**Background**

Owners of sea cables need them buried out of reach of anchors and trawls, and need faults found and buried again after repair. A small engineering firm builds tracked subsea cable trenchers for this, each to order for one customer and his ship. The ship lowers the vehicle and feeds it. It also works up the shore.

**Goals**

- Bury cable of 40 to 100 mm diameter, carrying 2 kN of tension, in a trench 1.5 m deep. The soil is sand or clay of up to 50 kPa shear strength.
- Never bend the cable tighter than fifteen of its diameters.
- Take in and release a laid cable anywhere along its length, without cutting it.
- Track a buried cable by the tone put on it.
- Lift 200 kg, cable or debris, 2 m from where the lifting device is mounted.
- Travel at 1 km/h, climb 10° and turn on the spot.
- With its supply dead, let a diver or ROV free the cable and raise the tool, through a hot stab to ISO 13628-8.

**Constraints**

- Two vehicles a year.
- Width 4.5 m over the tracks. Length on deck at most 5.5 m. Mass in air 8,500 kg.
- Mean ground pressure in air at most 17 kPa.
- The ship's docking head seats on a collar of 800 mm outside diameter. Its latch closes in a groove 86 mm in diameter and 40 mm long, in a post of 110 mm. The groove starts 8 mm above the collar.
- Lifting in a seaway doubles the weight.
- The ship's armoured umbilical, 32 mm in diameter, also carries the lift. It brings three-phase 3 kV at 26 A, a separate 3 kV pair at 0.2 A, and fibre.
- Sea water to 100 m depth.

## Design

**What the ground and the ship ask**

My weight list comes to about 9,050 kg before oil, hoses and paint. That is above the 8,500 kg allowed, so I size on the higher figure: 88.8 kN. The tracks bear on about 3.04 m. Shoes 1,000 mm wide press 88.8/(2 × 1.0 × 3.04) = 14.6 kPa; shoes 800 mm wide would press 18.3. Two such tracks leave 2,500 mm between them within the 4.5 m width.

**Cutting firm clay with little pull**

A plough share 0.376 m wide and 1.5 m deep, in clay that resists at five times its shear strength, needs about 0.564 m² × 250 kPa = 141 kN. The tracks pull 35 kN. Water jets suit sand but do poorly in firm clay. I choose a chain with carbide picks, which brings its own cutting force.

A 1.4 litre radial piston motor drives the chain directly. It is rated at 4 kNm, which is 4,000/0.205 = 19.5 kN at the nine-tooth sprocket. At 120 rpm it takes 168 l/min. The service pump delivers 71 cm³ × 1,470 rpm = 104 l/min. Both at 200 bar make 91 kW, or 107 kW at an assumed 85 % efficiency. A 110 kW motor leaves 3 %, and the ship's 26 A yield those 107 kW only if the motor's efficiency times power factor reaches 0.79: the makers must confirm both, or the cutter be slowed.

**Where the tool folds away**

Hung behind the tracks, the tool would make the vehicle about 6.6 m long. I hinge the boom at the leading end, 770 mm up, and let it trail back between the tracks. The length is then about 4.55 m.

The boom is 2,520 mm from pivot to nose. At 60° the pick tips reach 2,520 × sin 60° + 355 − 770 = 1,767 mm. A 2,200 mm boom would stop at 1,490.

Two cylinders of 100 mm bore raise it. Each pulls 108 kN, and the lever is shortest with the boom right down, at 308 mm: 66 kNm. Boom and cable way, about 1,600 kg, need some 20 kNm when level.

**An open side for the cable**

A closed tube would guide the cable well, but only a cut end could enter it. A low chassis would also bar the way. So the frame is a portal, and chute and trough are one open channel riding on the boom. The depressor, which presses the cable down, hangs from a single post on the right. A bight of cable goes in and out from the left.

The chute has a radius of 1,500 mm, fifteen diameters of the largest cable, and the depressor's bow has 1,600. Shut, the bow leaves 110 mm over the trough's floor. Four rollers carry the bow's arc on to its heel, 1,527 mm deep at full dip. A single post lets steering loads prise the hinge, so a key on the depressor bears in the trough with 1 mm of play.

The gauge picks cut 376 mm, and the widest part that follows is 372 mm. That is 2 mm a side, so these picks must be changed early.

**Driving and turning**

Each track has a bought final drive: a 45 cm³ motor, a 45:1 gearbox and a spring brake. Rated at 5.5 kNm on a 315 mm pitch radius, it pulls 17.5 kN. A 10° slope takes 15.4 kN, and rolling at a tenth of the weight 8.9, against 35 for the pair. Turning on the spot at a friction of 0.5 takes 0.5 × 88.8 × 3.04/4 = 34 kNm; the tracks give 61.

Shoes are PA6 with a steel spar in the back, about 8 kg each. There are 108 of them, so their weight matters.

**Lifting 200 kg at arm's length**

The arm has slew, shoulder, elbow, telescope, wrist and a claw that closes on 36 to 190 mm. It reaches about 2,220 mm from its shoulder. There 200 kg makes 4.4 kNm and the arm itself at most 2.2; the shoulder's cylinder gives 75 kN × 0.106 m = 8.0. The elbow needs at most 3.3 kNm; at full stretch its cylinder pulls with 43 kN × 0.079 m = 3.4. At 2 m, with the load 1,050 mm from it, 2.9 is enough. Slew has 3 kNm, against about 1.1 on a 10° slope.

**Hanging from the umbilical**

The armour ends in a resin cone in the lift post, whose groove takes the ship's latch. Twice the weight is 178 kN. At the groove, 86 mm outside and 50 inside, that is 46 MPa. Eight M16 bolts carry 22 kN each. The top rail beside the post takes most of the load: 36.4 kNm on 192 cm³ is 190 MPa, of 355 for S355.

**Keeping the sea out, or letting it in**

At 100 m a sealed sill, 280 mm between walls of 10 mm, would see 1 MPa × 280²/(2 × 10²) = 392 MPa. Wide hollow sections therefore flood and drain. Valve boxes, termination box, hubs and motor are full of oil held at or just above the sea's pressure. The control electronics and the transformer sit dry, in two aluminium vessels with walls of 15.5 mm, at about 11 MPa. Eighteen zinc anodes protect the steel and both vessels.

**Two a year**

At this volume nothing pays for moulds or castings. Frame, boom and cable way are sawn sections, laser-cut plate and bent tube in S355, welded and then bored or faced where they must line up. Cylinder pins, hubs and the cutter's shaft are turned from 42CrMo4, and the wheels' axles from stainless steel; toothed wheels and wear rails are cut from wear steel. Chains, cylinders, drives, pumps, valves, sensors and connectors are bought.

**Hoses, cables and a dead ship**

The cutter has a closed loop in DN25 hose. Two boxes of six valves serve the rest. The separate 3 kV pair feeds 24 V, so the electronics stay alive when the pump is stopped. The long runs are tied to welded bridges.

A hot stab panel feeds three shuttle valves, which open claw and depressor and raise the boom. The search coil hangs on its own boom, and a second coil rides on the arm.

**Building and servicing it**

The frame is welded, bored and painted. Track units bolt on, then chains and shoes, then the power unit and boxes. The cutter is built on a bench and lifted to its two faced seats; trough, depressor, arm and docking frame follow. The post is potted on a bench and bolted down from above. Then come hoses, filling and bleeding.

The cutter's nose slides 80 mm out; after 70 a link comes out of the chain.

**Check against the brief**

- Trench of 1.5 m: met, 1.77 m cut and 1.53 m at the heel, on firm level ground. Cutting in sand and in 50 kPa clay: to be tested. Cable tension of 2 kN: it lifts the depressor with 2.4 kN × 1.29 m = 3.1 kNm, of 5.4 held; the cable's stiffness, on top, is to be tested.
- Bend radius: met as drawn on chute and bow, 1,500 and 1,600 mm against 1,500, missed at the chute's lip. In the free spans I estimate 790 mm for a 40 mm cable and 1,520 for 100, against 600 and 1,500: to be tested, as is the bight while claw and sling hold it. A slack cable can sag over the chute's 100 mm lip, so tension must be kept. The lip must give way to a hinged lead-in that bends no cable under 1,500 mm; its length, and its room over the ground with the boom up, have to be worked out.
- Loading without cutting: provided, to be tested; the arm cannot do it alone. A deck hand or diver lifts the bight over the chute with a hoist. He works beside cutter and arm, so both 3 kV supplies must first be locked off at the ship, and an M24 bolt locks the depressor, open by 20°. Without it a leaking ram would let some 150 kg down on his hands. Their 1.8 kNm put 10.6 kN on the bolt, 170 mm from the hinge: about 210 MPa, of 600 for A4-80. Arm and hoist therefore move by turns: he screws the bolt back into its second hole and stands clear before power returns, or the ram would bend it.
- Tone tracking: to be tested.
- 200 kg at 2 m: met; at 2.2 m the elbow has only 3 % in hand. With the shoulder low, elbow folded and telescope in, the claw can touch the shoulder's cylinder; a stop or guard must prevent that, and isn't in the model yet.
- Speed: met, 1.4 km/h against 1. Slope and turning: met by the sums above.
- Work up the shore: not shown. Cooler and motor need the sea; their running time in air, or a water spray, has to be worked out.
- Rescue by hot stab: provided, to be tested. Opened past 20°, the depressor can hit the tank as the boom rises, with no live controller to stop it: the panel needs a fourth paddle, with its shuttle valve, to shut it.
- Two a year: met, with no special tooling beyond the shoes' profile die.
- Width: met, 4.5 m. Length: met as drawn, 4.55 m; the lead-in, right at the front, may add 950 mm at most.
- Mass: missed by at least 550 kg. Frame and boom must be made lighter, unless the customer accepts it and his winch, latch and umbilical can carry it, doubled in a seaway.
- Ground pressure: met, 14.6 kPa before oil and hoses; 17 would take 10,540 kg.
- Docking and umbilical interfaces: met in size, with collar 800 mm, post 110, and groove 86 by 40, 8 above the collar. Doubled lift: to be proof-loaded.
- 100 m: to be tested, with bought units ordered for it.

Two more weak spots remain. The root of the beam that carries the tool may see 334 MPa of 355 with both tracks stalled on a rock, an estimate still to be tested, and its fatigue life is not worked out. If it breaks, the tool can fall on people on deck: the root must be made 1.42 times as strong, for 235 MPa and a factor of 1.5, and its fatigue life worked out, at some cost in weight. A wall of 25 mm in place of 16 would give at most 1.4 times, and the chute swings too close above for a taller beam, so the joint with the leg has to be worked out anew. The model below still lacks this, the lead-in, the arm's stop or guard, the fourth paddle and the lighter frame and boom, and it can't be released without them. Spoil falls back into the trench, so burial depth is read from the boom's angle and the depressor's stroke.

design.py (build123d, millimetres) builds the pieces and their assembly, and ends with product, the parts list, where each made piece names the folder of its shop programs. Its other words: bodies: what moves as one, the first standing still; joins: how the copies of a body hold; joints: a tree, each at 0 in the pose drawn; loops: pins that close a linkage; couples: gears, screws, belts and cables; order: each copy with the way it comes from, and how far; show: about six seconds of the product at work; digs: goes into the ground; yearly: how many are made in a year; spec: the ratings, loads, sizes and flows of such a product; drives: what moves each axis; tools: tool points with their payload; harnesses: wires and cables with their ends, holds and runs, cut to length. Part 1 of 7:

FILE: design.py
"""Tracked subsea cable trencher with chain cutter, depressor and grab arm. It trenches toward +y."""

from collections import defaultdict, namedtuple
from contextlib import contextmanager
from math import acos, asin, atan2, cos, degrees, dist, pi, radians, sin, sqrt, tan

from build123d import *


# ---------------------------------------------------------------- sizes
# Hollow sections are (w, h, wall), tubes (d, wall), plates (length, width, thickness), bolt circles (diameter, count).
PITCH = {3: 0.5, 4: 0.7, 5: 0.8, 6: 1, 8: 1.25, 10: 1.5, 12: 1.75, 16: 2, 24: 3}
CLEAR = {3: 3.4, 4: 4.5, 5: 5.5, 6: 6.6, 8: 9, 10: 11, 12: 13.5, 16: 17.5, 24: 26}
HEX_HEAD = {8: (13, 5.3), 10: (16, 6.4), 12: (18, 7.5), 16: (24, 10), 24: (36, 15)}
CAP_HEAD = {3: (5.5, 2.5), 4: (7, 3), 5: (8.5, 4), 6: (10, 5), 8: (13, 6), 10: (16, 8), 12: (18, 10)}
PIN_PLAY, PIN_FLOAT, PRESS, WELD_GAP, PORT_PITCH = 0.08, 1, 0.08, 0.4, 1.5
FLOOD_D, FLOOD_AT, DRAIN_D = 16, 120, 25  # wide hollow sections flood, or the sea would crush them
THREAD_L, PORT_L = {3: 8, 5: 10, 6: 12, 8: 18, 10: 16, 12: 22, 16: 34}, 15
BUSH = (40, 50, 40)  # bore, outside, length
# Wheels and rollers are full of oil, behind cassette seals; a diaphragm in the plug keeps it at the sea's pressure
SEAL, OIL_PLUG, OIL_PLUG_SUNK = (60, 75, 12), (24, 12), 2
# Bronze collars carry the seals, and take the hub's end thrust inside the oil
END_COLLAR, HUB_GAP, HUB_FLOAT, COLLAR_PRESS = (84, 5), 6, 0.25, 0.06
AXLE_STUB, AXLE_CAP, COLLAR_RING, COLLAR_GROOVE, COLLAR_PEG = 34, (60, 12), (40, 3), (44.8, 4, 9), (0, -36)
CAP_T, BOSS_D = 6, 70
# DIN 15058 keeper plates, by the pin that they lock: they sit so deep in a slot of its head. Pins are greased through that end
Keeper = namedtuple("Keeper", "name plate screw span depth")
KEEPERS = {40: Keeper("Keeper", (80, 25, CAP_T), 10, 50, 6), 30: Keeper("Small keeper", (60, 20, CAP_T), 8, 36, 5)}
PIN_HEAD, KEEPER_PLAY, GREASE_D, GREASE_REACH, GREASE_OUTLET = 12, 0.3, 6.8, 68, 4
FIXTURE_HOLE = 6.8  # wide plates are screwed down by these to be bored

# Frame
SILL, SILL_X, SILL_Z, SILL_L = (300, 250, 10), 975, 520, 2350
SILL_TOP, SILL_DRAINS = SILL_Z + SILL[1] / 2, [50 + 450 * i for i in range(6)]
SILL_END, SILL_FLANGE_T, SILL_COVER_T = (380, 280), 15, 10
SILL_BOLTS = [(x, y) for x in (-171, 171) for y in (-118, -80, 80, 118)]
LEG, LEG_Y = (250, 200, 10), 850
PORTAL, RAIL = (100, 200, 12.5), (100, 100, 5)
BAY = 2 * LEG_Y - LEG[1]
TOP_Z, STEP_Z, STEP_X, STEP_END, KNEE_X, HAUNCH = 2240, 1930, -710, -1230, 510, 30
LEG_OUT = SILL_X + LEG[0] / 2
ROOF = TOP_Z + PORTAL[0] / 2
TOP_RAIL_X, LIFT_BEAM_Y = 400, 250
SIDE_X, SIDE_Z = 1035, (920, 1670)
SIDE_OUT = SIDE_X + RAIL[0] / 2
PAD, PAD_HOLES = (150, 60, 15), [(-50, 0), (50, 0)]
BRIDGE = (60, 36, 8)

# Docking frame
LIFT_X, DECK_D, DECK_T, DECK_BOLTS = 200, 780, 25, (720, 12)
DECK_DRAIN_D, DECK_DRAINS = 60, [(-200, -70), (-200, 70)]  # they empty the drum as it leaves the sea
DRUM_D, DRUM_T, DRUM_FLANGE_T = 640, 4, 15
HAND_HOLE, HAND_HOLES, HAND_HOLE_Z, DRUM_COVER_D, DRUM_COVER_SCREWS = 80, (225, 315), 2740, 120, (100, 4)
DRUM_BOSS, DRUM_BOSS_Z, DRUM_BOSSES = (50, 25), 2925, [15 + 30 * i for i in range(12)]
RING, RING_R, RING_Z = (139.7, 6), 800, 2480
WHEEL_D, WHEEL_T = 1640, 8
CROWN_D, CROWN_T, CROWN_Z = 980, 12, (2850, 2985)
STRUT, STRUT_R, STRUT_LEAN, STRUTS = (48.3, 4), 735, 45, 12
CROWN_POST_R, CROWN_BAND, COLLAR_D, COLLAR_H, COLLAR_T = 455, 40, 800, 100, 6
POST_D, POST_BORE, POST_L, POST_FLANGE, POST_PILOT, POST_BOLTS = 110, 50, 450, (210, 35), 35, (170, 8)
LATCH_D, LATCH_AT = 86, (70, 110)
STOOL, STOOL_H, STOOL_TOP = (219, 8), 425, (245, 25)  # it puts the latch's groove above the collar, on which the ship's head seats
EYE, STOW_EYES = (22, 28, 90, 50), (450, 560, 780)  # a pad eye's hole, nose, height and foot; x and y on the frame, and height on the boom
UMBILICAL_D, ARMOUR_CONE, STIFFENER = 32, (80, 160), (80, 42, 300)  # the socket's mouth and depth; root, tip and length
DROPPER_L, DROPPER_Z, DROPPER_MITRE = 270, 1990, 10  # it holds the umbilical up, clear of the depressor's hinge
HANDRAIL, THIN_RAIL, RAIL_BEND = (33.7, 3.2), (26.9, 3.2), 70

# Chains: the tracks and the cutter use one size of link
LINK_PITCH, LINK_R, LINK_GAUGE, LINK_W, CHAIN_BUSH = 140, 30, 110, 30, 40
LINK_BOLTS = [(x, y) for x in (-LINK_GAUGE / 2, LINK_GAUGE / 2) for y in (-30, 30)]
SPROCKET_T = 25

# Tracks
TRACK_X, TRACK_LINKS, TRACK_TEETH = 1750, 54, 14
SHOE, SHOE_BASE, GROUSER, SHOE_TAPER, SHOE_TIP = (1000, 134, 55), 24, (122, 98), 110, 16
SHOE_SEAT, SHOE_POCKET, SHOE_HOLE = 40, 28, 16.5  # ISO 7379 screws: their shoulders are tight on the link, not on the plastic
SPAR, SPAR_FLAT, SPAR_TIP = (780, 42, 8), 180, 12  # a steel spar on edge in each shoe's back carries its wings
SPAR_GROOVE = (SPAR[0] + 10, SPAR[2] + 0.4, 4)
DRIVE_Y, IDLER_R, CREST = 1500, 155, (-950, 480, 100)
BEAM_GAP, BEAM_T, SPINE, SPINE_Z, SPINE_Y = 200, 10, (200, 120, 6), 335, (-990, 1130)
ROLLER_D, ROLLER_FLANGE, ROLLER_W, TREAD_W = 130, 156, BEAM_GAP - 2 * HUB_GAP, 156
LOWER_ROLLERS, UPPER_ROLLERS = [-890 + 390 * i for i in range(6)], (-950, 250)
OUTRIGGER, OUTRIGGER_Y, OUTRIGGER_DROP = (150, 200, 8), 600, 20
FLANGE, FLANGE_T, SEAT_T = (390, 290), 25, 30
FLANGE_BOLTS = [(x, y) for x in (-155, 155) for y in (-105, -35, 35, 105)]
DRIVE_SPIGOT, DRIVE_BOLTS, DRIVE_PLATE_T, HUB_D, HUB_BOLTS = 200, (250, 12), 30, 250, (296, 12)
IDLER_W, YOKE_L, YOKE_T, TENSIONER_BOLTS = 144, 160, 20, [(-55, 0), (55, 0)]
YOKE_NOSE, YOKE_ARMS, AXLE_LOCK = 45, [s * (IDLER_W + 2 * HUB_GAP + YOKE_T) / 2 for s in (-1, 1)], 7
ANODES_AT = [(y, 250) for y in (-250, 0, 250)]
# Ribs outside the idler's fork take the side load of a skid turn. They taper over so much at nose and heel, to that height
FORK_RIB, FORK_RIB_TAPER, FORK_RIBS_AT = (640, 70, 10), (250, 60, 15), [(-1575, 185), (-1450, 335)]

# Cutter
TOOL_X, PIVOT_Y, PIVOT_Z, BOOM_DOWN = 300, LEG_Y, 770, 60
CUTTER_LINKS, CUTTER_TEETH, NOSE_TEETH = 46, 9, 11
BOOM_GAP, BOOM_T, BOOM_START, BOOM_END, BOOM_FLANGE_T = 160, 20, 260, 2200, 10
CHAIN_GUIDE, BOOM_CHEEK_T, WASH_HOLES = 20, 40, [(-1000 - 300 * i, 0) for i in range(3)]
RAIL_STOP, WEAR_SINK = (20, BOOM_GAP, 10), (15, 15)  # the rails lie between stops, and may wear by 6 over their screws
WEAR_RAIL, WEAR_RAIL_L, WEAR_SCREWS = (30, 20), (BOOM_END - BOOM_START) / 2 - RAIL_STOP[0] - 1, [(280 * i - 420, 0) for i in range(4)]
WEAR_RAILS_AT = [(i * (WEAR_RAIL_L + 1) / 2, j * LINK_GAUGE / 2) for i in (-1, 1) for j in (-1, 1)]
CARRIER, PICK_LEAN = (360, 120, 15), 45
# Each pick's place across its carrier, and its skew outward. The gauge picks cut 376 wide, which clears all that follows them.
PICK_ROWS = [(s * x, s * skew) for x, skew in ((0, 20), (100, -10), (125, 10), (140, 45)) for s in (-1, 1)]
HOLDER, HOLDER_L, PICK_SHANK, DRIFT_D, DRIFT_AT = (48.3, 12.5), 46, 25, 12, 13
TOOL_BEAM, TOOL_BEAM_Z, CROSS_BOX, TOOL_HALF = (150, 200, 16), 1185, (150, 150, 12), 320
# Rams, cross box and towers are wider than the trench: they stay above the seabed with the boom right down.
RAM_X, RAM_ARM, RAM_FOOT, RAM_LUG, RAM_LUG_T = 265, 500, (-420, 760), 100, 25
HANGER_X, HANGER_T, HANGER_SEAT_T, HANGER_BORE, HANGER_R, SHIM_T = 200, 40, 25, 220, 150, 3
HANGER_BOLTS = [(x, y) for x in (-80, 80) for y in (212, 292)]
SEAT_STOCK, SEAT_FACED = 5, 333  # both seats are faced parallel after welding, up to that height over the pivot
JOURNAL, HOUSING_L, HOUSING_SPIGOT, HOUSING_BOLTS, END_BOLTS = 200, 112, 170, (262, 8), (170, 8)
HOUSING_SEAT, GREASE_GROOVE, PLATE_PILOT, PLATE_D, PLATE_FLAT, PLATE_PORT_ANGLE = (304, 2), (10, 2), 5, 340, 168, -60
WHEEL_DOWEL, PLATE_DOWEL, PLATE_OIL_WAY, NOSE_PLUG_Z = (16, 45), (12, 36), 10, 36
SHAFT_D, SHAFT_BEARING, SHAFT_SEAL, SHAFT_END, WHEEL_BOLTS = 90, (80, 140, 33), (90, 110, 12), (70, 430), (126, 8)  # 3 short of the motor's floor
KEY, KEY_AT, MOTOR_BOLTS, MOTOR_PLATE_T = (140, 20, 12), 350, (300, 8), 25  # DIN 6885 key
MOTOR_SPIGOT, COUNTERBORE, KEY_DEPTH, WHEEL_FLANGE_T = 120, (20, 13), 7.5, 20
HOUSING_FLANGE_T, END_COVER, COVER_RECESS, BEARING_FLOAT, SENSOR_SCREWS = 20, (198, 25), (126, 3), 1, [(-34, 0), (34, 0)]
NOSE_PLATE_T, NOSE_HEEL, NOSE_BOLTS = 20, 1860, [(x, y) for x in (-2130, -1980) for y in (-60, 60)]
TAKE_UP = (15, 80)  # back from a new chain, and out: a link comes out after 70
JACK_BLOCK, JACK_AT = (60, 36, 25), (0, -6)
JACK_L = sum(TAKE_UP) + JACK_BLOCK[2]

BLOCK, BLOCK_X = (130, 90, 80), 740  # the valve block of both boom rams

# Chute, trough and depressor: u runs from the mouth's lip toward the far end, v up from the trough's floor
CABLE_BEND = 1500  # fifteen diameters of the largest cable, 100
LIP, TROUGH_RISE, TROUGH_R, TROUGH_T, TROUGH_L, SEAM = (-2250, 1235), 3, 175, 5, 2330, 3
MOUTH_H, MOUTH_RAKE, RIM_W, RIM_T, RUB_STRIP = 605, 18, 16, 10, (1540, 40, 6)
HOOD_L, HOOD_DIVE, HOOD_ARC, CREST_H, KNOB = 600, 12, 150, 172, (130, 90, 20)
SOLE, SOLE_DROP, KEEL_T = (2350, 360, 8), 58, 10
CHUTE_CREST, CHUTE_SWEEP, CHUTE_LIP = (2600, 50), 80, (20, 100, 70)  # the lip's flat, radius and turn
CHUTE_W, CHUTE_T, CHUTE_SIDE, CHUTE_PLATE_T = 220, 6, (-20, 150), 20  # its sides reach so far from its floor
BOW_R, BOW_AT, BOW_SWEEP, BOW_W, BOW_WEBS, WEB_H = 1600, (1000, 115), (-29, 21), 300, (-24, -9, 20), 200  # degrees toward the mouth
ROLLER_TUBE, HEEL_ROLLERS, ROLLER_PROUD = (33.7, 5), [22.5 + 7 * i for i in range(4)], 6
HEEL_AXLE, HEEL_BUSH, HEEL_FLANGE = 17, (25, 22), (32, 3)  # acetal bushes, which the sea lubricates
# A key in the shut depressor bears on the trough between two ribs, so that steering doesn't prise the hinge
SIDE_KEY_U, SIDE_KEY_TOP, SIDE_KEY_T, SIDE_KEY_PLAY, KEY_RIB_T, TROUGH_WEB_X = 850, 380, 20, 1, 40, 160
WALL_KNEE, TORQUE_BOX, TORQUE_AT, BOX_MARGIN = 1500, (120, 120, 6), (1860, 425), 20
HINGE, DEPRESSOR_UP, DEPRESSOR_HEAD, HINGE_POST, HINGE_POST_L, SMALL_LUG = (2150, 520), 70, (1965, 308), (150, 100, 8), 825, 130
# A bolt locks the depressor open for loading: its place round the hinge in use and stowed, the opening, and the bore in the arms
LOCK, LOCK_STOW, LOCK_OPEN, LOCK_BORE = (170, -50), (250, -44), 20, 30
TOWER_X, TOWER_T, TROUGH_PAD, TROUGH_PAD_V, TROUGH_BOLTS, SENSOR_UP = 200, 15, (290, 150), 25, (180, 100), 480
LIFT_AT, LIFT_EARS, LUG_T = (650, 635), 120, 15

# Arm
ARM_Y, SLEW_AT, SLEW_Z, SLEW_BOLTS, TURRET_BOLTS = -1450, (-1470, -1205), (1660, 2015), (236, 8), (130, 8)
SHOULDER_AT, LINK_L, LINK_DIP, FOREARM_LEAN = (-1410, 1840), 980, 52, 11
LINK_TUBE, LINK_ROOT, EYE_L, LINK_END_T, END_T, FORK_GAP, TURRET_GAP = (101.6, 8), 110, 200, 25, 15, 82, 144
TAIL, SHOULDER_FOOT, ELBOW_FOOT, CRANK = (-160, -40), (-23, -686), (240, 160), (20, 170)
FOREARM, FOREARM_OFF, FOREARM_Y, GUIDES_Y, GUIDE_T = (127, 6), 120, (-50, 850), (-45, 135), 25
SLIDER, SLIDER_L, REACH_OUT, FOOT_Y, FOOT_T, GUIDE_PLAY = (70, 70, 5), 905, 680, -60, 20, 1.4  # the play takes tube as rolled
TELESCOPE_BOLTS, WRIST_BOLTS, CLAW_BOLTS, WRIST_L, WRIST_D, WRIST_FLANGE = (94, 4), (110, 6), (60, 4), 170, 84, (132, 12)
ROD_HEXAGON, SPANNER_WINDOW, SPANNER_AT = (21, 24), (64, 46, 8), 85  # the rod is tightened through the drawn-out slider
JAW_AT, JAW_T, JAW_PLAY, JAW_SWING, CLAW_GAP, CHEEK_T, CLAW_TOP = (40, -205), 12, 0.5, 68, 63, 10, (76, 20)
CLAW_SCREWS, COIL_AT = [(-19, -48), (19, -48)], (-990, 1580)
PEDESTAL, JAW_PIN, SPACER_TUBE = (120, 120, 6), 20, (26.9, 3.2)
PEDESTAL_CAP, PEDESTAL_VENTS = (116, 116, 6), [(0, -44), (0, 44)]  # it keeps the box square under the arm's moment, and floods it
HOSE_BAND, HOSE_BANDS_Y, LINK_DRAIN_AT = (12, 0.8), (110, 250), 200

# Hydraulic cylinders: closed is from pin to pin; foot and head are the widths of the eyes; roll turns the ports round the barrel
Ram = namedtuple("Ram", "bore rod tube stroke closed pin foot head roll sensed", defaults=(0, False))
BOOM_RAM = Ram(100, 56, 115, 450, 760, 40, 45, 45)
DEPRESSOR_RAM = Ram(63, 35, 75, 320, 620, 30, 35, 35, roll=90, sensed=True)
SHOULDER_RAM = Ram(80, 40, 95, 265, 545, 40, 142, 80)
ELBOW_RAM = Ram(63, 35, 75, 312, 600, 30, 35, 80, roll=-45)  # its stroke's ends are the elbow's stops; its ports face the hoses behind the link

# Detector boom
DETECTOR_BAR, DETECTOR_Z, DETECTOR_AT, DETECTOR_BOOM, DETECTOR_L = (60, 120, 5), 1440, (-200, 1010, 1335), (60, 60, 4), 560

# Racks and what they carry
RACK_Y, REAR_BAR_Y, SHELF_Z, SHELF_T, BAR = (-500, 300), 660, 1720, 5, (50, 50, 4)
RACK_RIGHT, RACK_LEFT, FRONT_BAR_Y, MID_BAR_Z = 1885, -1700, -1130, 1350
MOTOR_AT, MOTOR_FEET, BED_Y, BED_T = (1340, 480, 1250), [(x, y) for x in (-170, 170) for y in (-300, 300)], (60, 660), 20
PUMP_BOLTS, PROP_FOOT = (250, 4), (100, 10)
COOLER, COOLER_Y, COOLER_PADS = (460, 140, 120), -150, (-200, 200)
TANK, TANK_AT, TANK_L, TANK_END_T = (245, 5), (-630, -590, 2150), 890, 20
TANK_PORTS, RETURN_PORTS, SUCTION_PORT, FILL_AT = [(-45, -60), (45, -60)], [(-45, -60), (-20, 5)], (55, -35), 90
TANK_BAND, HOOP_PLATE, HOOP_PLATE_Z, CHAFE_WRAP, CHAFE_WRAP_X = (20, 3), (70, 150, 6), 1600, (70, 3), -515
POD_X, POD_Z, POD_D, POD_BORE, POD_WAIST, POD_L, POD_CAP, POD_SPIGOT, POD_BOLTS = 980, 2200, 370, 300, 326, 560, 35, 30, (350, 8)
POD_FRONT, POD_STRAPS, STRAP_ROD, TRAY_T = {-1: -950, 1: -740}, (250, 500), (12, 0), 8
LINER, POD_ANODE, POD_PLUG = (40, 3), (0, -90), (38, 90)  # rubber keeps the pods off the steel, and each has an anode
POD_INSIDE, POD_FLANGE_T, ORING, ORING_Z, ORING_GROOVE = 295, 20, (292, 5), (-10.5, -21.5), 6.6
POD_SOCKETS = [(x, y) for y in (20, 75) for x in (-82.5, -27.5, 27.5, 82.5)]
CHASSIS, CHASSIS_DROP, CHASSIS_SCREWS = (495, 244, 6), 80, [(-70, -45), (70, -45)]
CONTROL_BOARD, CONTROL_AT, MODULES_AT = (180, 110, 2), 190, [(x, z) for z in (320, 430) for x in (-55, 55)]
MODULES = {"Fibre multiplexer": 60, "Insulation monitor": 30, "Gyro": 80, "Detector receiver": 80}  # heights
TRANSFORMER, TRANSFORMER_AT = (150, 165, 160), 375
BOX, MANIFOLD_H, COVER_H, BOX_WALL, BOX_BASE_T, BLEED_AT = (460, 270), 100, 120, 20, 25, (180, 0)
GASKET, REBATE = (5, 3), (5.5, 2.4)  # the cover seats on metal, with its gasket squeezed by a fifth
BOX_EARTH, POD_EARTH, EARTH_PAD_AT, RING_T = (-175, 50), {-1: (0, 262), 1: (-60, 100)}, (1600, -400), 2  # ring terminals on toothed washers
COVER_ROOM, COVER_CORNER, RISER_D, OIL_WAY_D, BLOCK_SCREWS = 105, 12, 7, 7, [(-60, -90), (-60, 90)]
BOX_SCREWS = [(x, y) for x in (-222, -105, 95, 222) for y in (-127, 127)]
BOX_FEET = [(x, y) for x in (-190, 190) for y in (-90, 90)]
STATIONS, PORT_Z, GALLERY = [-180 + 50 * i for i in range(6)], (82, 54), (32, 25)
VALVE_SCREWS = [(-15.5, -21.5), (-16.25, 19), (16.25, 19), (15.5, -21.5)]  # ISO 4401 size 03
DRIVER_BOARD, DRIVER_AT, STANDOFF = (100, 200, 1.6), 153, 10
BOX_SOCKETS = [(44 * i, 62) for i in range(-2, 3)]
# What is screwed into the termination box's end: its thread, how far it stands out, its place, and its plug's size
Entry = namedtuple("Entry", "d nose at plug", defaults=(None,))
ENTRIES = {"Umbilical penetrator": Entry(50, 60, (-76, 56), (68, 130)), "Motor penetrator": Entry(40, 45, (-8, 78), (56, 120)),
           "Tap penetrator": Entry(25, 35, (46, 78), (40, 90)), "Fibre socket": Entry(20, 25, (90, 102), POD_PLUG),
           "Adapter M20": Entry(20, 25, (90, 54))}
POD_VENT, POD_THREAD = (0, 120), 27  # the caps' screws hold until both O-rings are out of the bore
PROBE_H, POD_PROBE, MANIFOLD_PROBE, TUB_PROBE = 12, (0, 60), (178, 107.5), (130, 100)  # water probes, each at its room's floor
RESCUE, RESCUE_AT, RESCUE_SCREWS = (90, 340, 100), (1775, 660), [(0, -100), (0, 100)]
TAB, TAB_HOLES, CAMERA_DIP = (70, 100, 8), [(-20, 0), (20, 0)], {-1: 60, 1: 45}  # onto claw and trench, and onto the chute

X, Y, Z = Vector(1, 0, 0), Vector(0, 1, 0), Vector(0, 0, 1)
UP = (Align.CENTER, Align.CENTER, Align.MIN)


# ---------------------------------------------------------------- layout
def polar(r, angle, centre=(0, 0)):
    return centre[0] + r * cos(radians(angle)), centre[1] + r * sin(radians(angle))


def circle_of(bolts, start=0):
    return [polar(bolts[0] / 2, start + 360 * i / bolts[1]) for i in range(bolts[1])]


def corners(size, inset):
    return [(i * (size[0] / 2 - inset), j * (size[1] / 2 - inset)) for i in (-1, 1) for j in (-1, 1)]


def wraps(circles):
    """Where a band laid anticlockwise round circles (x, y, r) meets each, and its sweep there. A negative r is hollow."""
    leave = [degrees(atan2(b[1] - a[1], b[0] - a[0]) - acos((a[2] - b[2]) / dist(a[:2], b[:2])))
             for a, b in zip(circles, circles[1:] + circles[:1])]
    return [(c, leave[i - 1], (leave[i] - leave[i - 1]) % 360 - 360 * (c[2] < 0)) for i, c in enumerate(circles)]


def root(f, low, high):
    """Where the rising function f passes zero."""
    for _ in range(36):
        middle = (low + high) / 2
        low, high = (middle, high) if f(middle) < 0 else (low, middle)
    return low


def chain_pins(wheels, links):
    """The pins of a chain laid round pitch circles, and by how much it falls short of closing."""
    path = [polar(c[2], start + sweep * k / 90, c) for c, start, sweep in wraps(wheels) for k in range(91)]
    path = path[90:] + path + path[:92]
    pins, k, behind = [path[0]], 1, path[0]
    while len(pins) <= links:
        while dist(path[k], pins[-1]) < LINK_PITCH:
            behind, k = path[k], k + 1
        on = lambda t: tuple(a + t * (b - a) for a, b in zip(behind, path[k]))
        behind = on(root(lambda t: dist(on(t), pins[-1]) - LINK_PITCH, 0, 1))
        pins.append(behind)
    return pins[:-1], pins[0][0] - pins[-1][0]


def off_chain(point, pins):
    """The distance from a point inside a chain to its pitch line."""
    return min(((b[0] - a[0]) * (point[1] - a[1]) - (b[1] - a[1]) * (point[0] - a[0])) / LINK_PITCH
               for a, b in zip(pins, pins[1:] + pins[:1]))


def link_faces(pins):
    """The bolting face of each link, in the chain's plane: z outward, y along the chain."""
    faces = []
    for a, b in zip(pins, pins[1:] + pins[:1]):
        out = (Vector(b) - Vector(a)).normalized().cross(Z)
        faces.append(at((Vector(a) + Vector(b)) / 2 + out * LINK_R, out, -Z))
    return faces


def pitch_radius(teeth):
    return LINK_PITCH / 2 / sin(pi / teeth)


def at(origin, z=Z, x=None):
    """A place whose own z and x point as given."""
    z = Vector(z).normalized()
    return Plane(origin, x_dir=x if x is not None else Y if abs(z.X) > 0.99 else X, z_dir=z).location


def spot(place, *point):
    return (place * Pos(*point)).position


def way(place, direction=Z):
    return spot(place, *direction) - place.position


def aimed(plane, foot, head):
    """The place of a cylinder in a plane, with its x from one pin toward the other."""
    return at(foot, way(plane), head - foot)


PITCH_Z = SHOE[2] + LINK_R
DRIVE_R, CUTTER_R, NOSE_R = (pitch_radius(n) for n in (TRACK_TEETH, CUTTER_TEETH, NOSE_TEETH))
DRIVE_Z, IDLER_Z, ROLLER_Z = PITCH_Z + DRIVE_R, PITCH_Z + IDLER_R, PITCH_Z + LINK_R + ROLLER_D / 2


def track_wheels(idler):
    return [(-idler, IDLER_Z, IDLER_R), (DRIVE_Y, DRIVE_Z, DRIVE_R), CREST]


def cutter_wheels(nose):
    return [(-nose, 0, NOSE_R), (0, 0, CUTTER_R)]


# The idler and the nose wheel stand where their chains are taut.
IDLER_Y = -root(lambda y: chain_pins(track_wheels(y), TRACK_LINKS)[1], 1450, 1600)
NOSE = root(lambda y: chain_pins(cutter_wheels(y), CUTTER_LINKS)[1], 2450, 2600)
TRACK_PINS = chain_pins(track_wheels(-IDLER_Y), TRACK_LINKS)[0]
CUTTER_PINS = chain_pins(cutter_wheels(NOSE), CUTTER_LINKS)[0]
CARRY_AT = [(y, root(lambda z: LINK_R + ROLLER_D / 2 - off_chain((y, z), TRACK_PINS), 400, 700)) for y in UPPER_ROLLERS]
ROLLERS_AT = [(y, ROLLER_Z) for y in LOWER_ROLLERS] + CARRY_AT
OUTRIGGER_X = SILL_X + SILL[0] / 2 + SEAT_T + FLANGE_T
PEDESTAL_L = (-SLEW_AT[0] - LEG_OUT) * sqrt(2) + 70
BEAM_HALF = BEAM_GAP / 2 + BEAM_T
TENSIONER_L = SPINE_Y[0] - IDLER_Y - YOKE_L - 2 * YOKE_T
BOOM_TAPER = degrees(asin((NOSE_R - CUTTER_R) / NOSE))
BOOM_HALF, BOOM_DECK = BOOM_GAP / 2 + BOOM_T, CUTTER_R - LINK_R - 0.5 - WEAR_RAIL[1]
CROSS_AT, HOUSING_AT = -RAM_ARM - RAM_LUG - CROSS_BOX[0] / 2, BOOM_HALF + BOOM_CHEEK_T - HOUSING_SEAT[1]
HOUSING_END = HOUSING_AT + HOUSING_L
SEAT_FLOOR = HOUSING_END - SHAFT_BEARING[2] - BEARING_FLOAT
BEARING_AT = {-1: SEAT_FLOOR, 1: SEAT_FLOOR + BEARING_FLOAT / 2}  # the left bearing locates the shaft, and the right one floats
WHEEL_Z, DRUM_Z = RING_Z + RING[0] / 2, ROOF + DECK_T + DRUM_FLANGE_T
POST_Z = ROOF + DECK_T + STOOL_H + STOOL_TOP[1]
IDLER_TREAD = round(sqrt(IDLER_R**2 - LINK_PITCH**2 / 4) - LINK_R - 0.1, 1)
IDLER_CROWN = IDLER_TREAD + 18
END_COLLAR_L = HUB_GAP + SEAL[2] + 1 - HUB_FLOAT
AXLE_SHOULDER = BEAM_GAP / 2 - END_COLLAR_L
TROUGH_IN, WALL_FOOT, RAKE = TROUGH_R - TROUGH_T, TROUGH_R + SEAM, tan(radians(MOUTH_RAKE))
CHUTE_ROOT, CHUTE_CENTRE, BOW_CENTRE = TROUGH_L + CHUTE_PLATE_T, (CHUTE_CREST[0], CHUTE_CREST[1] - CABLE_BEND), (BOW_AT[0], BOW_AT[1] + BOW_R)
CHUTE_BACK = degrees(asin((CHUTE_CREST[0] - CHUTE_ROOT) / CABLE_BEND))
TROUGH_PAD_AT = (CHUTE_ROOT - TROUGH_PAD[0] / 2, TROUGH_PAD_V)
TOWER_BOLTS = [(TROUGH_PAD_AT[0] + u, TROUGH_PAD_V + v) for u, v in corners(TROUGH_BOLTS, 0)]
MOUTH_ROLLERS = [polar(BOW_R + ROLLER_PROUD - ROLLER_TUBE[0] / 2, -90 - angle, BOW_CENTRE) for angle in HEEL_ROLLERS]
HEEL_ROLLER_END = TROUGH_IN - HEEL_FLANGE[1] - 0.5
HOOD_R, HOOD_DROP = TROUGH_IN / sin(radians(HOOD_ARC / 2)), TROUGH_IN / tan(radians(HOOD_ARC / 2))
HINGE_X = TOWER_X + TOWER_T + HINGE_POST[1] / 2
SMALL_GRIP, BOOM_GRIP, HINGE_GRIP = DEPRESSOR_RAM.foot + 1 + 2 * LUG_T, BOOM_RAM.foot + 1 + 2 * RAM_LUG_T, HINGE_POST[1] + 2 * TOWER_T
TURRET_GRIP, FORK_GRIP, NOSE_GRIP = TURRET_GAP + 2 * LUG_T, FORK_GAP + 2 * LUG_T, 2 * (BOOM_HALF + NOSE_PLATE_T)
CLAW_STROKE = 2 * JAW_AT[0] * tan(radians(JAW_SWING / 2))
CLAW_PIN_Y = JAW_AT[1] - CLAW_STROKE / 2
GUIDE_WINDOW = (SLIDER[0] + GUIDE_PLAY, SLIDER[1] + GUIDE_PLAY, 1.6 * SLIDER[2])  # the sharpest corner of EN 10219
SHAFT_SEAT, POWER_SOCKETS = SHAFT_BEARING[0] + 0.02, POD_SOCKETS[5:7]  # the seat is m5
WHEEL_PILOT, WHEEL_DOWELS, PLATE_DOWELS = SHAFT_D - 0.06, circle_of((WHEEL_BOLTS[0], 4), 22.5), circle_of((END_BOLTS[0], 4), 67.5)
TRAY_Z, POD_LINED, TUB_H = STEP_Z + PORTAL[0] / 2, POD_WAIST + 2 * LINER[1], BOX_BASE_T + COVER_ROOM

# The planes of the mechanisms: z lies along their pins.
BOOM = at((TOOL_X, PIVOT_Y, PIVOT_Z), X)
TROUGH = at((TOOL_X, *LIP), X) * Rot(Z=TROUGH_RISE)
TURRET = at((SHOULDER_AT[0], ARM_Y, SHOULDER_AT[1]), -Y)
LINK = TURRET * Rot(Z=-LINK_DIP)
ELBOW = LINK * Pos(LINK_L, 0) * Rot(Z=LINK_DIP + FOREARM_LEAN)
TUBE = ELBOW * at((FOREARM_OFF, 0, 0), Y)  # z up the forearm
CLAW = ELBOW * Pos(FOREARM_OFF, FOOT_Y - FOOT_T - WRIST_L)
DETECTOR = at(DETECTOR_AT, X)


def in_boom(point):
    """A point of the trough's plane, in the boom's."""
    return tuple(spot(BOOM.inverse() * TROUGH, *point))[:2]


# The depressor's ram is right home when the depressor is shut, and so can't press it any further toward the chain.
RAM_HEAD, LUG_X = in_boom(DEPRESSOR_HEAD), CROSS_AT - HINGE_POST[0] / 2 - SMALL_LUG
DEPRESSOR_FOOT = (LUG_X, RAM_HEAD[1] - sqrt(DEPRESSOR_RAM.closed**2 - (LUG_X - RAM_HEAD[0]) ** 2))
LOCK_HOLES = [polar(*place, in_boom(HINGE)) for place in (LOCK, LOCK_STOW)]
LOCK_EYE = polar(LOCK[0], LOCK[1] + LOCK_OPEN - TROUGH_RISE, HINGE)  # in the shut depressor's arms


# ---------------------------------------------------------------- features that many pieces share
def band(*circles):
    """The face inside a band round circles (x, y, r); a circle of no radius is a corner."""
    arcs = wraps(list(circles))
    with BuildLine() as edge:
        for (c, start, sweep), (after, meet, _) in zip(arcs, arcs[1:] + arcs[:1]):
            if c[2]:
                ThreePointArc(*(polar(c[2], start + sweep * k / 2, c) for k in range(3)))
            Line(polar(c[2], meet, c), polar(after[2], meet, after))
    return Face(edge.wire())


def holes(d, points=((0, 0),)):
    """Round holes in the sketch that is open."""
    with Locations(*points):
        Circle(d / 2, mode=Mode.SUBTRACT)


def bores(face, points, d, depth):
    """Flat-ended holes from a face of the part that is open."""
    with Locations(*(face * Pos(*p, -depth) for p in points)):
        Cylinder(d / 2, depth, align=UP, mode=Mode.SUBTRACT)


def blind_taps(face, points, d, depth=None):
    """Tapped holes, drilled three pitches deeper than their thread."""
    depth = depth or THREAD_L[d]
    bores(face, points, d, depth)
    bores(face, points, round(d - PITCH[d], 1), depth + 3 * PITCH[d])


def oil_port(face, d, depth):
    """A drilling with a fine thread at its mouth."""
    bores(face, [(0, 0)], d, PORT_L)
    bores(face, [(0, 0)], d - PORT_PITCH, depth)


def keeper_place(pin):
    """The middle of the keeper of a pin at the origin."""
    keeper = KEEPERS[pin]
    return Pos(0, keeper.depth - pin / 2 - KEEPER_PLAY - keeper.plate[1] / 2)


def keeper_screws(pin):
    return [(s * KEEPERS[pin].span / 2, 0) for s in (-1, 1)]


def pin_seat(pin, point=(0, 0), turn=0):
    """A pin's bore in the sketch that is open, and the tapped holes of its keeper, which lies toward -y unless it is turned."""
    holes(pin, [point])
    holes(KEEPERS[pin].screw, [spot(Pos(*point) * Rot(Z=turn) * keeper_place(pin), *p) for p in keeper_screws(pin)])


def stack(place, *steps):
    """Round steps (d, length), one on another, added to the part that is open."""
    for d, length in steps:
        with Locations(place):
            Cylinder(d / 2, length, align=UP)
        place = place * Pos(Z=length)


def half_section(*points):
    """The sketch (r, z) of a turned piece."""
    with BuildSketch(Plane.XZ) as sketch:
        Polygon(*points, align=None)
    return sketch.sketch


def sawn(section, length, start=0, end=0, flood=None):
    """A length of hollow section or tube along z, with its ends mitred across x, and flood holes in the wall on that side."""
    wall, spare = section[-1], 2 * section[0]
    with BuildPart() as bar:
        with BuildSketch(Plane.XY.offset(-spare)):
            if len(section) == 3:
                RectangleRounded(section[0], section[1], 2 * wall)
                RectangleRounded(section[0] - 2 * wall, section[1] - 2 * wall, wall, mode=Mode.SUBTRACT)
            else:
                Circle(section[0] / 2)
                holes(section[0] - 2 * wall)
        extrude(amount=length + 2 * spare)
        split(bisect_by=Plane((0, 0, 0), z_dir=(-tan(radians(start)), 0, 1)), keep=Keep.TOP)
        split(bisect_by=Plane((0, 0, length), z_dir=(-tan(radians(end)), 0, 1)), keep=Keep.BOTTOM)
        for z in (FLOOD_AT, length - FLOOD_AT) if flood is not None else ():
            bores(at((flood.X * section[0] / 2, flood.Y * section[1] / 2, z), flood), [(0, 0)], FLOOD_D, wall)
    return bar.part


def flat(size, *drilled, corner=5):
    """A rectangular plate with holes (d, points)."""
    with BuildPart() as plate:
        with BuildSketch():
            RectangleRounded(size[0], size[1], corner) if corner else Rectangle(size[0], size[1])
            for d, points in drilled:
                holes(d, points)
        extrude(amount=size[2])
    return plate.part


def disc(d, bore, thickness, *drilled):
    """A round plate with holes (d, points)."""
    with BuildPart() as plate:
        with BuildSketch():
            Circle(d / 2)
            if bore:
                holes(bore)
            for size, points in drilled:
                holes(size, points)
        extrude(amount=thickness)
    return plate.part


def bent(section, moves):
    """Tube or rod bent in the xy plane, from the origin along x. A move is a length or (angle, radius)."""
    here, heading = (0, 0), 0
    with BuildPart() as tube:
        with BuildLine() as path:
            for move in moves:
                if isinstance(move, tuple):
                    edge = JernArc(here, polar(1, heading), move[1], move[0])
                    heading += move[0]
                else:
                    edge = Line(here, polar(move, heading, here))
                here = tuple(edge @ 1)[:2]
        with BuildSketch(Plane.YZ):
            Circle(section[0] / 2)
            if section[1]:
                holes(section[0] - 2 * section[1])
        sweep(path=path.wire())
    return tube.part


# ---------------------------------------------------------------- frame
def make_sill():
    with BuildPart() as sill:  # vents above and drains below
        add(sawn(SILL, SILL_L, flood=-Y))
        bores(at((0, SILL[1] / 2, 0), Y, Z), [(z, 0) for z in SILL_DRAINS], DRAIN_D, SILL[2])
    return sill.part


def make_sill_flange():
    with BuildPart() as flange:
        with BuildSketch():
            RectangleRounded(*SILL_END, 8)
            RectangleRounded(SILL[0] - 50, SILL[1] - 50, 30, mode=Mode.SUBTRACT)
            holes(12, SILL_BOLTS)
        extrude(amount=SILL_FLANGE_T)
    return flange.part


def make_sill_cover():
    return flat((*SILL_END, SILL_COVER_T), (CLEAR[12], SILL_BOLTS), corner=8)


def make_left_leg():
    return sawn(LEG, STEP_Z - PORTAL[0] / 2 - SILL_TOP, flood=Y)


def make_right_leg():
    under_haunch = TOP_Z - (SILL_X - KNEE_X) * tan(radians(HAUNCH)) - PORTAL[0] / 2 / cos(radians(HAUNCH))
    return sawn(LEG, under_haunch - SILL_TOP, 0, -HAUNCH, flood=Y)


def make_top_beam():
    return sawn(PORTAL, KNEE_X - STEP_X, -45, HAUNCH / 2)


def make_haunch():
    return sawn(PORTAL, (LEG_OUT - KNEE_X) / cos(radians(HAUNCH)), -HAUNCH / 2, -HAUNCH)


def make_step_post():
    return sawn(PORTAL, TOP_Z - STEP_Z, -45, -45)


def make_step_beam():
    return sawn(PORTAL, STEP_X - STEP_END, 0, -45)


def make_beam_cap():
    return flat((PORTAL[1], 116, 6), (20, [(0, 0)]), corner=12)  # the hole floods the frame


def make_top_rail():
    return sawn(PORTAL, BAY, flood=-X)


def make_side_rail():
    return sawn(RAIL, BAY, flood=Y)


def make_side_post():
    return sawn(RAIL, SIDE_Z[1] - SIDE_Z[0] - RAIL[0], flood=Y)


def make_lift_beam():
    return sawn(PORTAL, TOP_RAIL_X - PORTAL[1] / 2 - STEP_X - RAIL[0] / 2, flood=-X)


def make_deck():
    return disc(DECK_D, POST_D + 1, DECK_T, (16, circle_of(DECK_BOLTS, 15)), (DECK_DRAIN_D, DECK_DRAINS))


def make_tie_bar():
    return sawn(BAR, SILL_X - LEG[0] / 2 - STEP_X - PORTAL[0] / 2)


def make_bolt_pad():
    return flat(PAD, (10, PAD_HOLES))


def make_tie_bridge():
    with BuildPart() as bridge:
        with BuildSketch():
            Rectangle(*BRIDGE[:2], align=(Align.CENTER, Align.MIN))
            fillet(vertices().group_by(Axis.Y)[-1], 8)
            with Locations((0, BRIDGE[1] - 14)):
                SlotOverall(36, 12, mode=Mode.SUBTRACT)
        extrude(amount=BRIDGE[2] / 2, both=True)
    return bridge.part


def make_chafe_wrap():
    width, t = CHAFE_WRAP
    with BuildPart() as wrap:
        with BuildSketch():
            RectangleRounded(PORTAL[0] + 2 * t, PORTAL[1] + 2 * t, 2 * PORTAL[2] + t)
            RectangleRounded(*PORTAL[:2], 2 * PORTAL[2], mode=Mode.SUBTRACT)
        extrude(amount=width)
    return wrap.part


def make_instrument_tab():
    with BuildPart() as tab:
        with BuildSketch():
            add(band((0, 0, TAB[0] / 2), (TAB[0] / 2, TAB[1], 0), (-TAB[0] / 2, TAB[1], 0)))
            holes(CLEAR[8], TAB_HOLES)
        extrude(amount=TAB[2])
    return tab.part


def track_flange(thickness, hole):
    with BuildPart() as flange:
        with BuildSketch():
            RectangleRounded(*FLANGE, 30)
            holes(100)
            holes(hole, FLANGE_BOLTS)
        extrude(amount=thickness)
    return flange.part


def make_track_seat():
    return track_flange(SEAT_T, 24)


def make_tool_beam():
    return sawn(TOOL_BEAM, SILL_X - LEG[0] / 2 - TOOL_X + TOOL_HALF)


def tool_beam_notch():
    with Locations((0, TOOL_BEAM_Z - PIVOT_Z)):
        RectangleRounded(TOOL_BEAM[1] + WELD_GAP, TOOL_BEAM[0], 2 * TOOL_BEAM[2] - 1, mode=Mode.SUBTRACT)


def make_hanger_seat():
    top, (x, y) = TOOL_BEAM_Z - TOOL_BEAM[0] / 2 - PIVOT_Z + 14, HANGER_BOLTS[2]
    with BuildPart() as seat:
        with BuildSketch():
            add(band((-x, y, 34), (x, y, 34), (x + 34, top, 0), (-x - 34, top, 0)))
            tool_beam_notch()
            holes(CLEAR[24], HANGER_BOLTS)
        extrude(amount=HANGER_SEAT_T + SEAT_STOCK)
        with Locations((0, SEAT_FACED, HANGER_SEAT_T)):
            Box(4 * x, SEAT_FACED, SEAT_STOCK, align=(Align.CENTER, Align.MAX, Align.MIN), mode=Mode.SUBTRACT)
    return seat.part


def make_hanger_shim():
    span = [b - a for a, b in zip(HANGER_BOLTS[0], HANGER_BOLTS[3])]
    return flat((span[0] + 60, span[1] + 60, SHIM_T), (CLEAR[24], corners(span, 0)), corner=30)


def lug(pin, nose, height, foot, thickness, kept=True):
    """A lug with its pin at the origin and its foot toward -y."""
    with BuildPart() as plate:
        with BuildSketch():
            add(band((0, 0, nose), (-foot / 2, -height, 0), (foot / 2, -height, 0)))
            pin_seat(pin) if kept else holes(pin)
        extrude(amount=thickness / 2, both=True)
    return plate.part


def make_pad_eye():
    return lug(*EYE, LUG_T, kept=False)


def make_ram_lug():
    return lug(BOOM_RAM.pin, 46, RAM_LUG, CROSS_BOX[1] - 4 * CROSS_BOX[2], RAM_LUG_T)


def make_ram_bracket():
    with BuildPart() as bracket:  # straddles the tool beam
        with BuildSketch():
            add(band((*RAM_FOOT, 46), (-360, 684, -30), (-170, 375, 0), (150, 375, 0), (110, 500, 40), (-290, 765, 65)))
            tool_beam_notch()
            pin_seat(BOOM_RAM.pin, RAM_FOOT, 90)
            holes(FIXTURE_HOLE, [(-290, 790), (-220, 520), (0, 560)])
        extrude(amount=RAM_LUG_T / 2, both=True)
    return bracket.part


def make_pedestal():
    return sawn(PEDESTAL, PEDESTAL_L, 45)


def make_pedestal_cap():
    return flat(PEDESTAL_CAP, (FLOOD_D, PEDESTAL_VENTS), corner=10)


def make_pedestal_plate():
    return disc(270, 0, 20, (12, circle_of(SLEW_BOLTS, 22.5)))


def make_detector_bar():
    return sawn(DETECTOR_BAR, LEG_OUT + DETECTOR_AT[0] + 70)


def make_bed_arm():
    return sawn(RAIL, 480)


def make_motor_bed():
    with BuildPart() as bed:
        with BuildSketch():
            with Locations((0, -60)):
                RectangleRounded(420, 840, 30)
                RectangleRounded(220, 460, 60, mode=Mode.SUBTRACT)
            holes(CLEAR[16], MOTOR_FEET)
        extrude(amount=BED_T)
    return bed.part


def make_pod_tray():
    straps = [(s * (POD_LINED + STRAP_ROD[0]) / 2, y - sum(POD_STRAPS) / 2) for s in (-1, 1) for y in POD_STRAPS]
    return flat((390, 380, TRAY_T), (CLEAR[12], straps), corner=20)


def make_pod_saddle():
    with BuildPart() as saddle:
        with BuildSketch():
            with Locations((0, TRAY_Z + TRAY_T - POD_Z)):
                Rectangle(280, 110, align=(Align.CENTER, Align.MIN))
            holes(POD_LINED)
        extrude(amount=6, both=True)
    return saddle.part


# ---------------------------------------------------------------- racks
def square_turns(*legs):
    """The moves of a rail with right-angled bends, from its lengths between corners."""
    moves = []
    for i, leg in enumerate(legs):
        moves += [leg - RAIL_BEND * ((i > 0) + (i < len(legs) - 1)), (90, RAIL_BEND)]
    return moves[:-1]


HOOP_RIGHT_Z, HOOP_LEFT_Z, SHELF_TOP = (900, 2230), (1430, 2090), SHELF_Z + SHELF_T
HOOP_SPAN = {-1: 480, 1: 590}
RIGHT_HOOP = square_turns(RACK_RIGHT - SIDE_OUT, HOOP_RIGHT_Z[1] - HOOP_RIGHT_Z[0], HOOP_SPAN[1], HOOP_RIGHT_Z[1] - SHELF_TOP)
LEFT_HOOP = square_turns(-RACK_LEFT - SIDE_OUT, HOOP_LEFT_Z[1] - HOOP_LEFT_Z[0], HOOP_SPAN[-1], HOOP_LEFT_Z[1] - SHELF_TOP)
FRONT_GUARD = square_turns(280, 840, 280)
DOCK_GUARD, GUARD_OUT = [390, (90, RAIL_BEND), 110, (25, RAIL_BEND), 240], 410
POD_STRAP = [250, (180, (POD_LINED + STRAP_ROD[0]) / 2), 250]
BOXES = {"tool": at((1480, 545, SHELF_TOP), Z, -Y), "arm": at((-1440, -60, SHELF_TOP)),
         "termination": at((1600, -130, SHELF_TOP), Z, -X)}
FILTER_AT, FILTER_SCREWS = (1640, -780), corners((200, 120), 0)


def make_right_hoop():
    return bent(HANDRAIL, RIGHT_HOOP)


def make_hoop_plate():
    return flat(HOOP_PLATE)


def make_left_hoop():
    return bent(HANDRAIL, LEFT_HOOP)


def make_front_guard():
    return bent(HANDRAIL, FRONT_GUARD)


def make_right_rack_bar():
    return sawn(BAR, RACK_RIGHT - HANDRAIL[0] / 2 - SIDE_OUT)


def make_left_rack_bar():
    return sawn(BAR, -RACK_LEFT - HANDRAIL[0] / 2 - SIDE_OUT)


def make_hanger_bar():
    return sawn(BAR, 470)


def make_front_bar():
    return sawn(BAR, 990)


def make_stringer():
    return sawn(BAR, RACK_Y[0] - FRONT_BAR_Y - BAR[0])


def make_rack_prop():
    return sawn(HANDRAIL, SHELF_Z - BAR[0] - SILL_TOP - PROP_FOOT[1])


def make_prop_foot():
    return flat((PROP_FOOT[0], 70, PROP_FOOT[1]), corner=10)


def box_feet(*boxes):
    return [tuple(spot(BOXES[box], *p))[:2] for box in boxes for p in BOX_FEET]


def make_right_shelf():
    with BuildPart() as shelf:
        with BuildSketch():
            with Locations((LEG_OUT, FRONT_BAR_Y + 20)):
                Rectangle(760, 2040, align=(Align.MIN, Align.MIN))
            with Locations((1200, -200), (1200, 140)):  # hose ways
                SlotOverall(250, 150, 90, mode=Mode.SUBTRACT)
            holes(230, [(1480, 135)])
            holes(90, [(1340, -625), (1740, 425), (1760, 150)])
            holes(CLEAR[10], box_feet("tool", "termination"))
            holes(CLEAR[10], [(FILTER_AT[0] + x, FILTER_AT[1] + y) for x, y in FILTER_SCREWS])
            holes(CLEAR[10], [(RESCUE_AT[0] + x, RESCUE_AT[1] + y) for x, y in RESCUE_SCREWS])
        extrude(amount=SHELF_T)
    return shelf.part


def make_left_shelf():
    with BuildPart() as shelf:
        with BuildSketch():
            with Locations((-LEG_OUT, RACK_Y[0] - 60)):
                Rectangle(575, 920, align=(Align.MAX, Align.MIN))
            holes(CLEAR[10], box_feet("arm"))
        extrude(amount=SHELF_T)
    return shelf.part


# ---------------------------------------------------------------- docking frame
def make_drum_flange():
    return disc(DECK_D, DRUM_D - 60, DRUM_FLANGE_T, (CLEAR[16], circle_of(DECK_BOLTS, 15)))


def rolled_round(d, r):
    """The room of a circle that is cut in the flat, once its plate is rolled about z to that mean radius. It lies round +x."""
    with BuildPart(mode=Mode.PRIVATE) as room:
        for x in (r - 20, r + 20):
            with BuildSketch(Plane.YZ.offset(x)):
                Ellipse(x * tan(d / 2 / r), d / 2)
        loft()
    return room.part

def on_drum(angle, z, d=DRUM_D):
    return Rot(Z=angle) * at((d / 2, 0, z), X)


def cover_screws(angle, z, d):
    return [on_drum(angle + degrees(2 * u / DRUM_D), z + v, d) for u, v in circle_of(DRUM_COVER_SCREWS, 45)]


def make_drum():
    with BuildPart() as drum:
        add(disc(DRUM_D, DRUM_D - 2 * DRUM_T, CROWN_Z[1] + CROWN_T + 10 - DRUM_Z))
        for angle in HAND_HOLES:
            add(Rot(Z=angle) * Pos(Z=HAND_HOLE_Z - DRUM_Z) * rolled_round(HAND_HOLE, (DRUM_D - DRUM_T) / 2), mode=Mode.SUBTRACT)
            for face in cover_screws(angle, HAND_HOLE_Z - DRUM_Z, DRUM_D):
                bores(face, [(0, 0)], 6, 2 * DRUM_T)
    return drum.part


def make_drum_cover():
    with BuildPart() as cover:
        add(Pos(Z=-DRUM_COVER_D) * Rot(Z=-20) * rolled(DRUM_D / 2 + DRUM_T, DRUM_T, 40, 2 * DRUM_COVER_D))
        add(rolled_round(DRUM_COVER_D, (DRUM_D + DRUM_T) / 2), mode=Mode.INTERSECT)
        for face in cover_screws(0, 0, DRUM_D + 2 * DRUM_T):
            bores(face, [(0, 0)], CLEAR[6], 2 * DRUM_T)
    return cover.part


def make_drum_boss():
    return disc(DRUM_BOSS[0], 16, DRUM_BOSS[1])


def make_ring_wheel():
    with BuildPart() as wheel:
        with BuildSketch():
            Circle(WHEEL_D / 2)
            holes(WHEEL_D - 260)
            for angle in (0, 60, 120):
                Rectangle(WHEEL_D - 100, 80, rotation=angle)
            Circle(DRUM_D / 2 + 20)
            holes(DRUM_D + WELD_GAP)
        extrude(amount=WHEEL_T)
    return wheel.part


def make_ring_half():
    return bent(RING, [(180, RING_R)])


def make_strut():
    return sawn(STRUT, (CROWN_Z[0] - WHEEL_Z - WHEEL_T) / cos(radians(STRUT_LEAN)), -STRUT_LEAN, -STRUT_LEAN)


def make_crown_flange():
    return disc(CROWN_D, DRUM_D + WELD_GAP, CROWN_T)


def make_crown_post():
    return sawn(HANDRAIL, CROWN_Z[1] - CROWN_Z[0] - CROWN_T)


def make_crown_band():
    return disc(CROWN_D + WELD_GAP + 2 * DRUM_T, CROWN_D + WELD_GAP, CROWN_BAND)


def make_entry_collar():
    return disc(COLLAR_D, COLLAR_D - 2 * COLLAR_T, COLLAR_H)


def make_dock_guard():
    return bent(THIN_RAIL, DOCK_GUARD)


def make_guard_rail():
    return sawn(THIN_RAIL, GUARD_OUT)


def make_stool():
    return sawn(STOOL, STOOL_H)


def make_stool_top():
    return disc(STOOL_TOP[0], POST_D + 1, STOOL_TOP[1], (16, circle_of(POST_BOLTS)))


def make_lift_post():
    r, bore, flange, t = POST_D / 2, POST_BORE / 2, POST_FLANGE[0] / 2, POST_FLANGE[1]
    high, low = (POST_L - z for z in LATCH_AT)
    with BuildPart() as post:  # the ship's latch takes the groove, and the umbilical's armour wedges in the taper
        revolve(half_section((ARMOUR_CONE[0] / 2, -POST_PILOT), (r - 2, -POST_PILOT), (r, 2 - POST_PILOT), (r, 0), (flange, 0), (flange, t),
                             (r + 5, t), (r, t + 8), (r, low), (LATCH_D / 2, low), (LATCH_D / 2, high), (r, high), (r, POST_L - 40),
                             (r - 15, POST_L), (bore + 3, POST_L), (bore, POST_L - 3), (bore, ARMOUR_CONE[1] - POST_PILOT)), Axis.Z)
        bores(Pos(Z=t), circle_of(POST_BOLTS), CLEAR[16], t)
    return post.part


def make_armour_cone():
    core, (mouth, depth) = UMBILICAL_D / 2, ARMOUR_CONE
    with BuildPart() as cone:  # resin, poured round the broomed armour wires
        revolve(half_section((core, 0), (mouth / 2, 0), (POST_BORE / 2, depth), (core, depth)), Axis.Z)
    return cone.part


def make_bend_stiffener():
    core, spigot, (foot, tip, length) = UMBILICAL_D / 2 + 1, POST_BORE / 2 - 0.1, STIFFENER
    with BuildPart() as stiffener:
        revolve(half_section((core, -60), (spigot, -60), (spigot, 0), (foot / 2, 0), (tip / 2, length), (core, length)), Axis.Z)
    return stiffener.part


# ---------------------------------------------------------------- pins and bushes
def pin_tap(d):
    return 12 if d >= 30 else 8


def pin(d, length, tap=None):
    """A ground pin about z with lead-ins, tapped at both ends."""
    tap = pin_tap(d) if tap is None else tap
    with BuildPart() as bar:
        Cylinder((d - PIN_PLAY) / 2, length)
        chamfer(bar.edges().filter_by(GeomType.CIRCLE), 1)
        for s in (-1, 1) if tap else ():
            blind_taps(at((0, 0, s * length / 2), s * Z), [(0, 0)], tap)
    return bar.part


def stepped_axle(grip):
    """Its stubs lie in two plates, and its caps draw plates and collars tight against its shoulders."""
    r, stub, end = (BUSH[0] - PIN_PLAY) / 2, (AXLE_STUB - PIN_PLAY) / 2, grip / 2 - PIN_FLOAT
    with BuildPart() as axle:
        revolve(half_section(*mirrored((r, AXLE_SHOULDER - 0.5), (r - 0.3, AXLE_SHOULDER), (stub, AXLE_SHOULDER), (stub, end - 1),
                                       (stub - 1, end), (0, end))), Axis.Z)
        for s in (-1, 1):
            blind_taps(at((0, 0, s * end), s * Z), [(0, 0)], 12)
    return axle.part


def make_roller_axle():
    return stepped_axle(2 * BEAM_HALF)


def make_axle_cap():
    return disc(AXLE_CAP[0], CLEAR[12], AXLE_CAP[1])
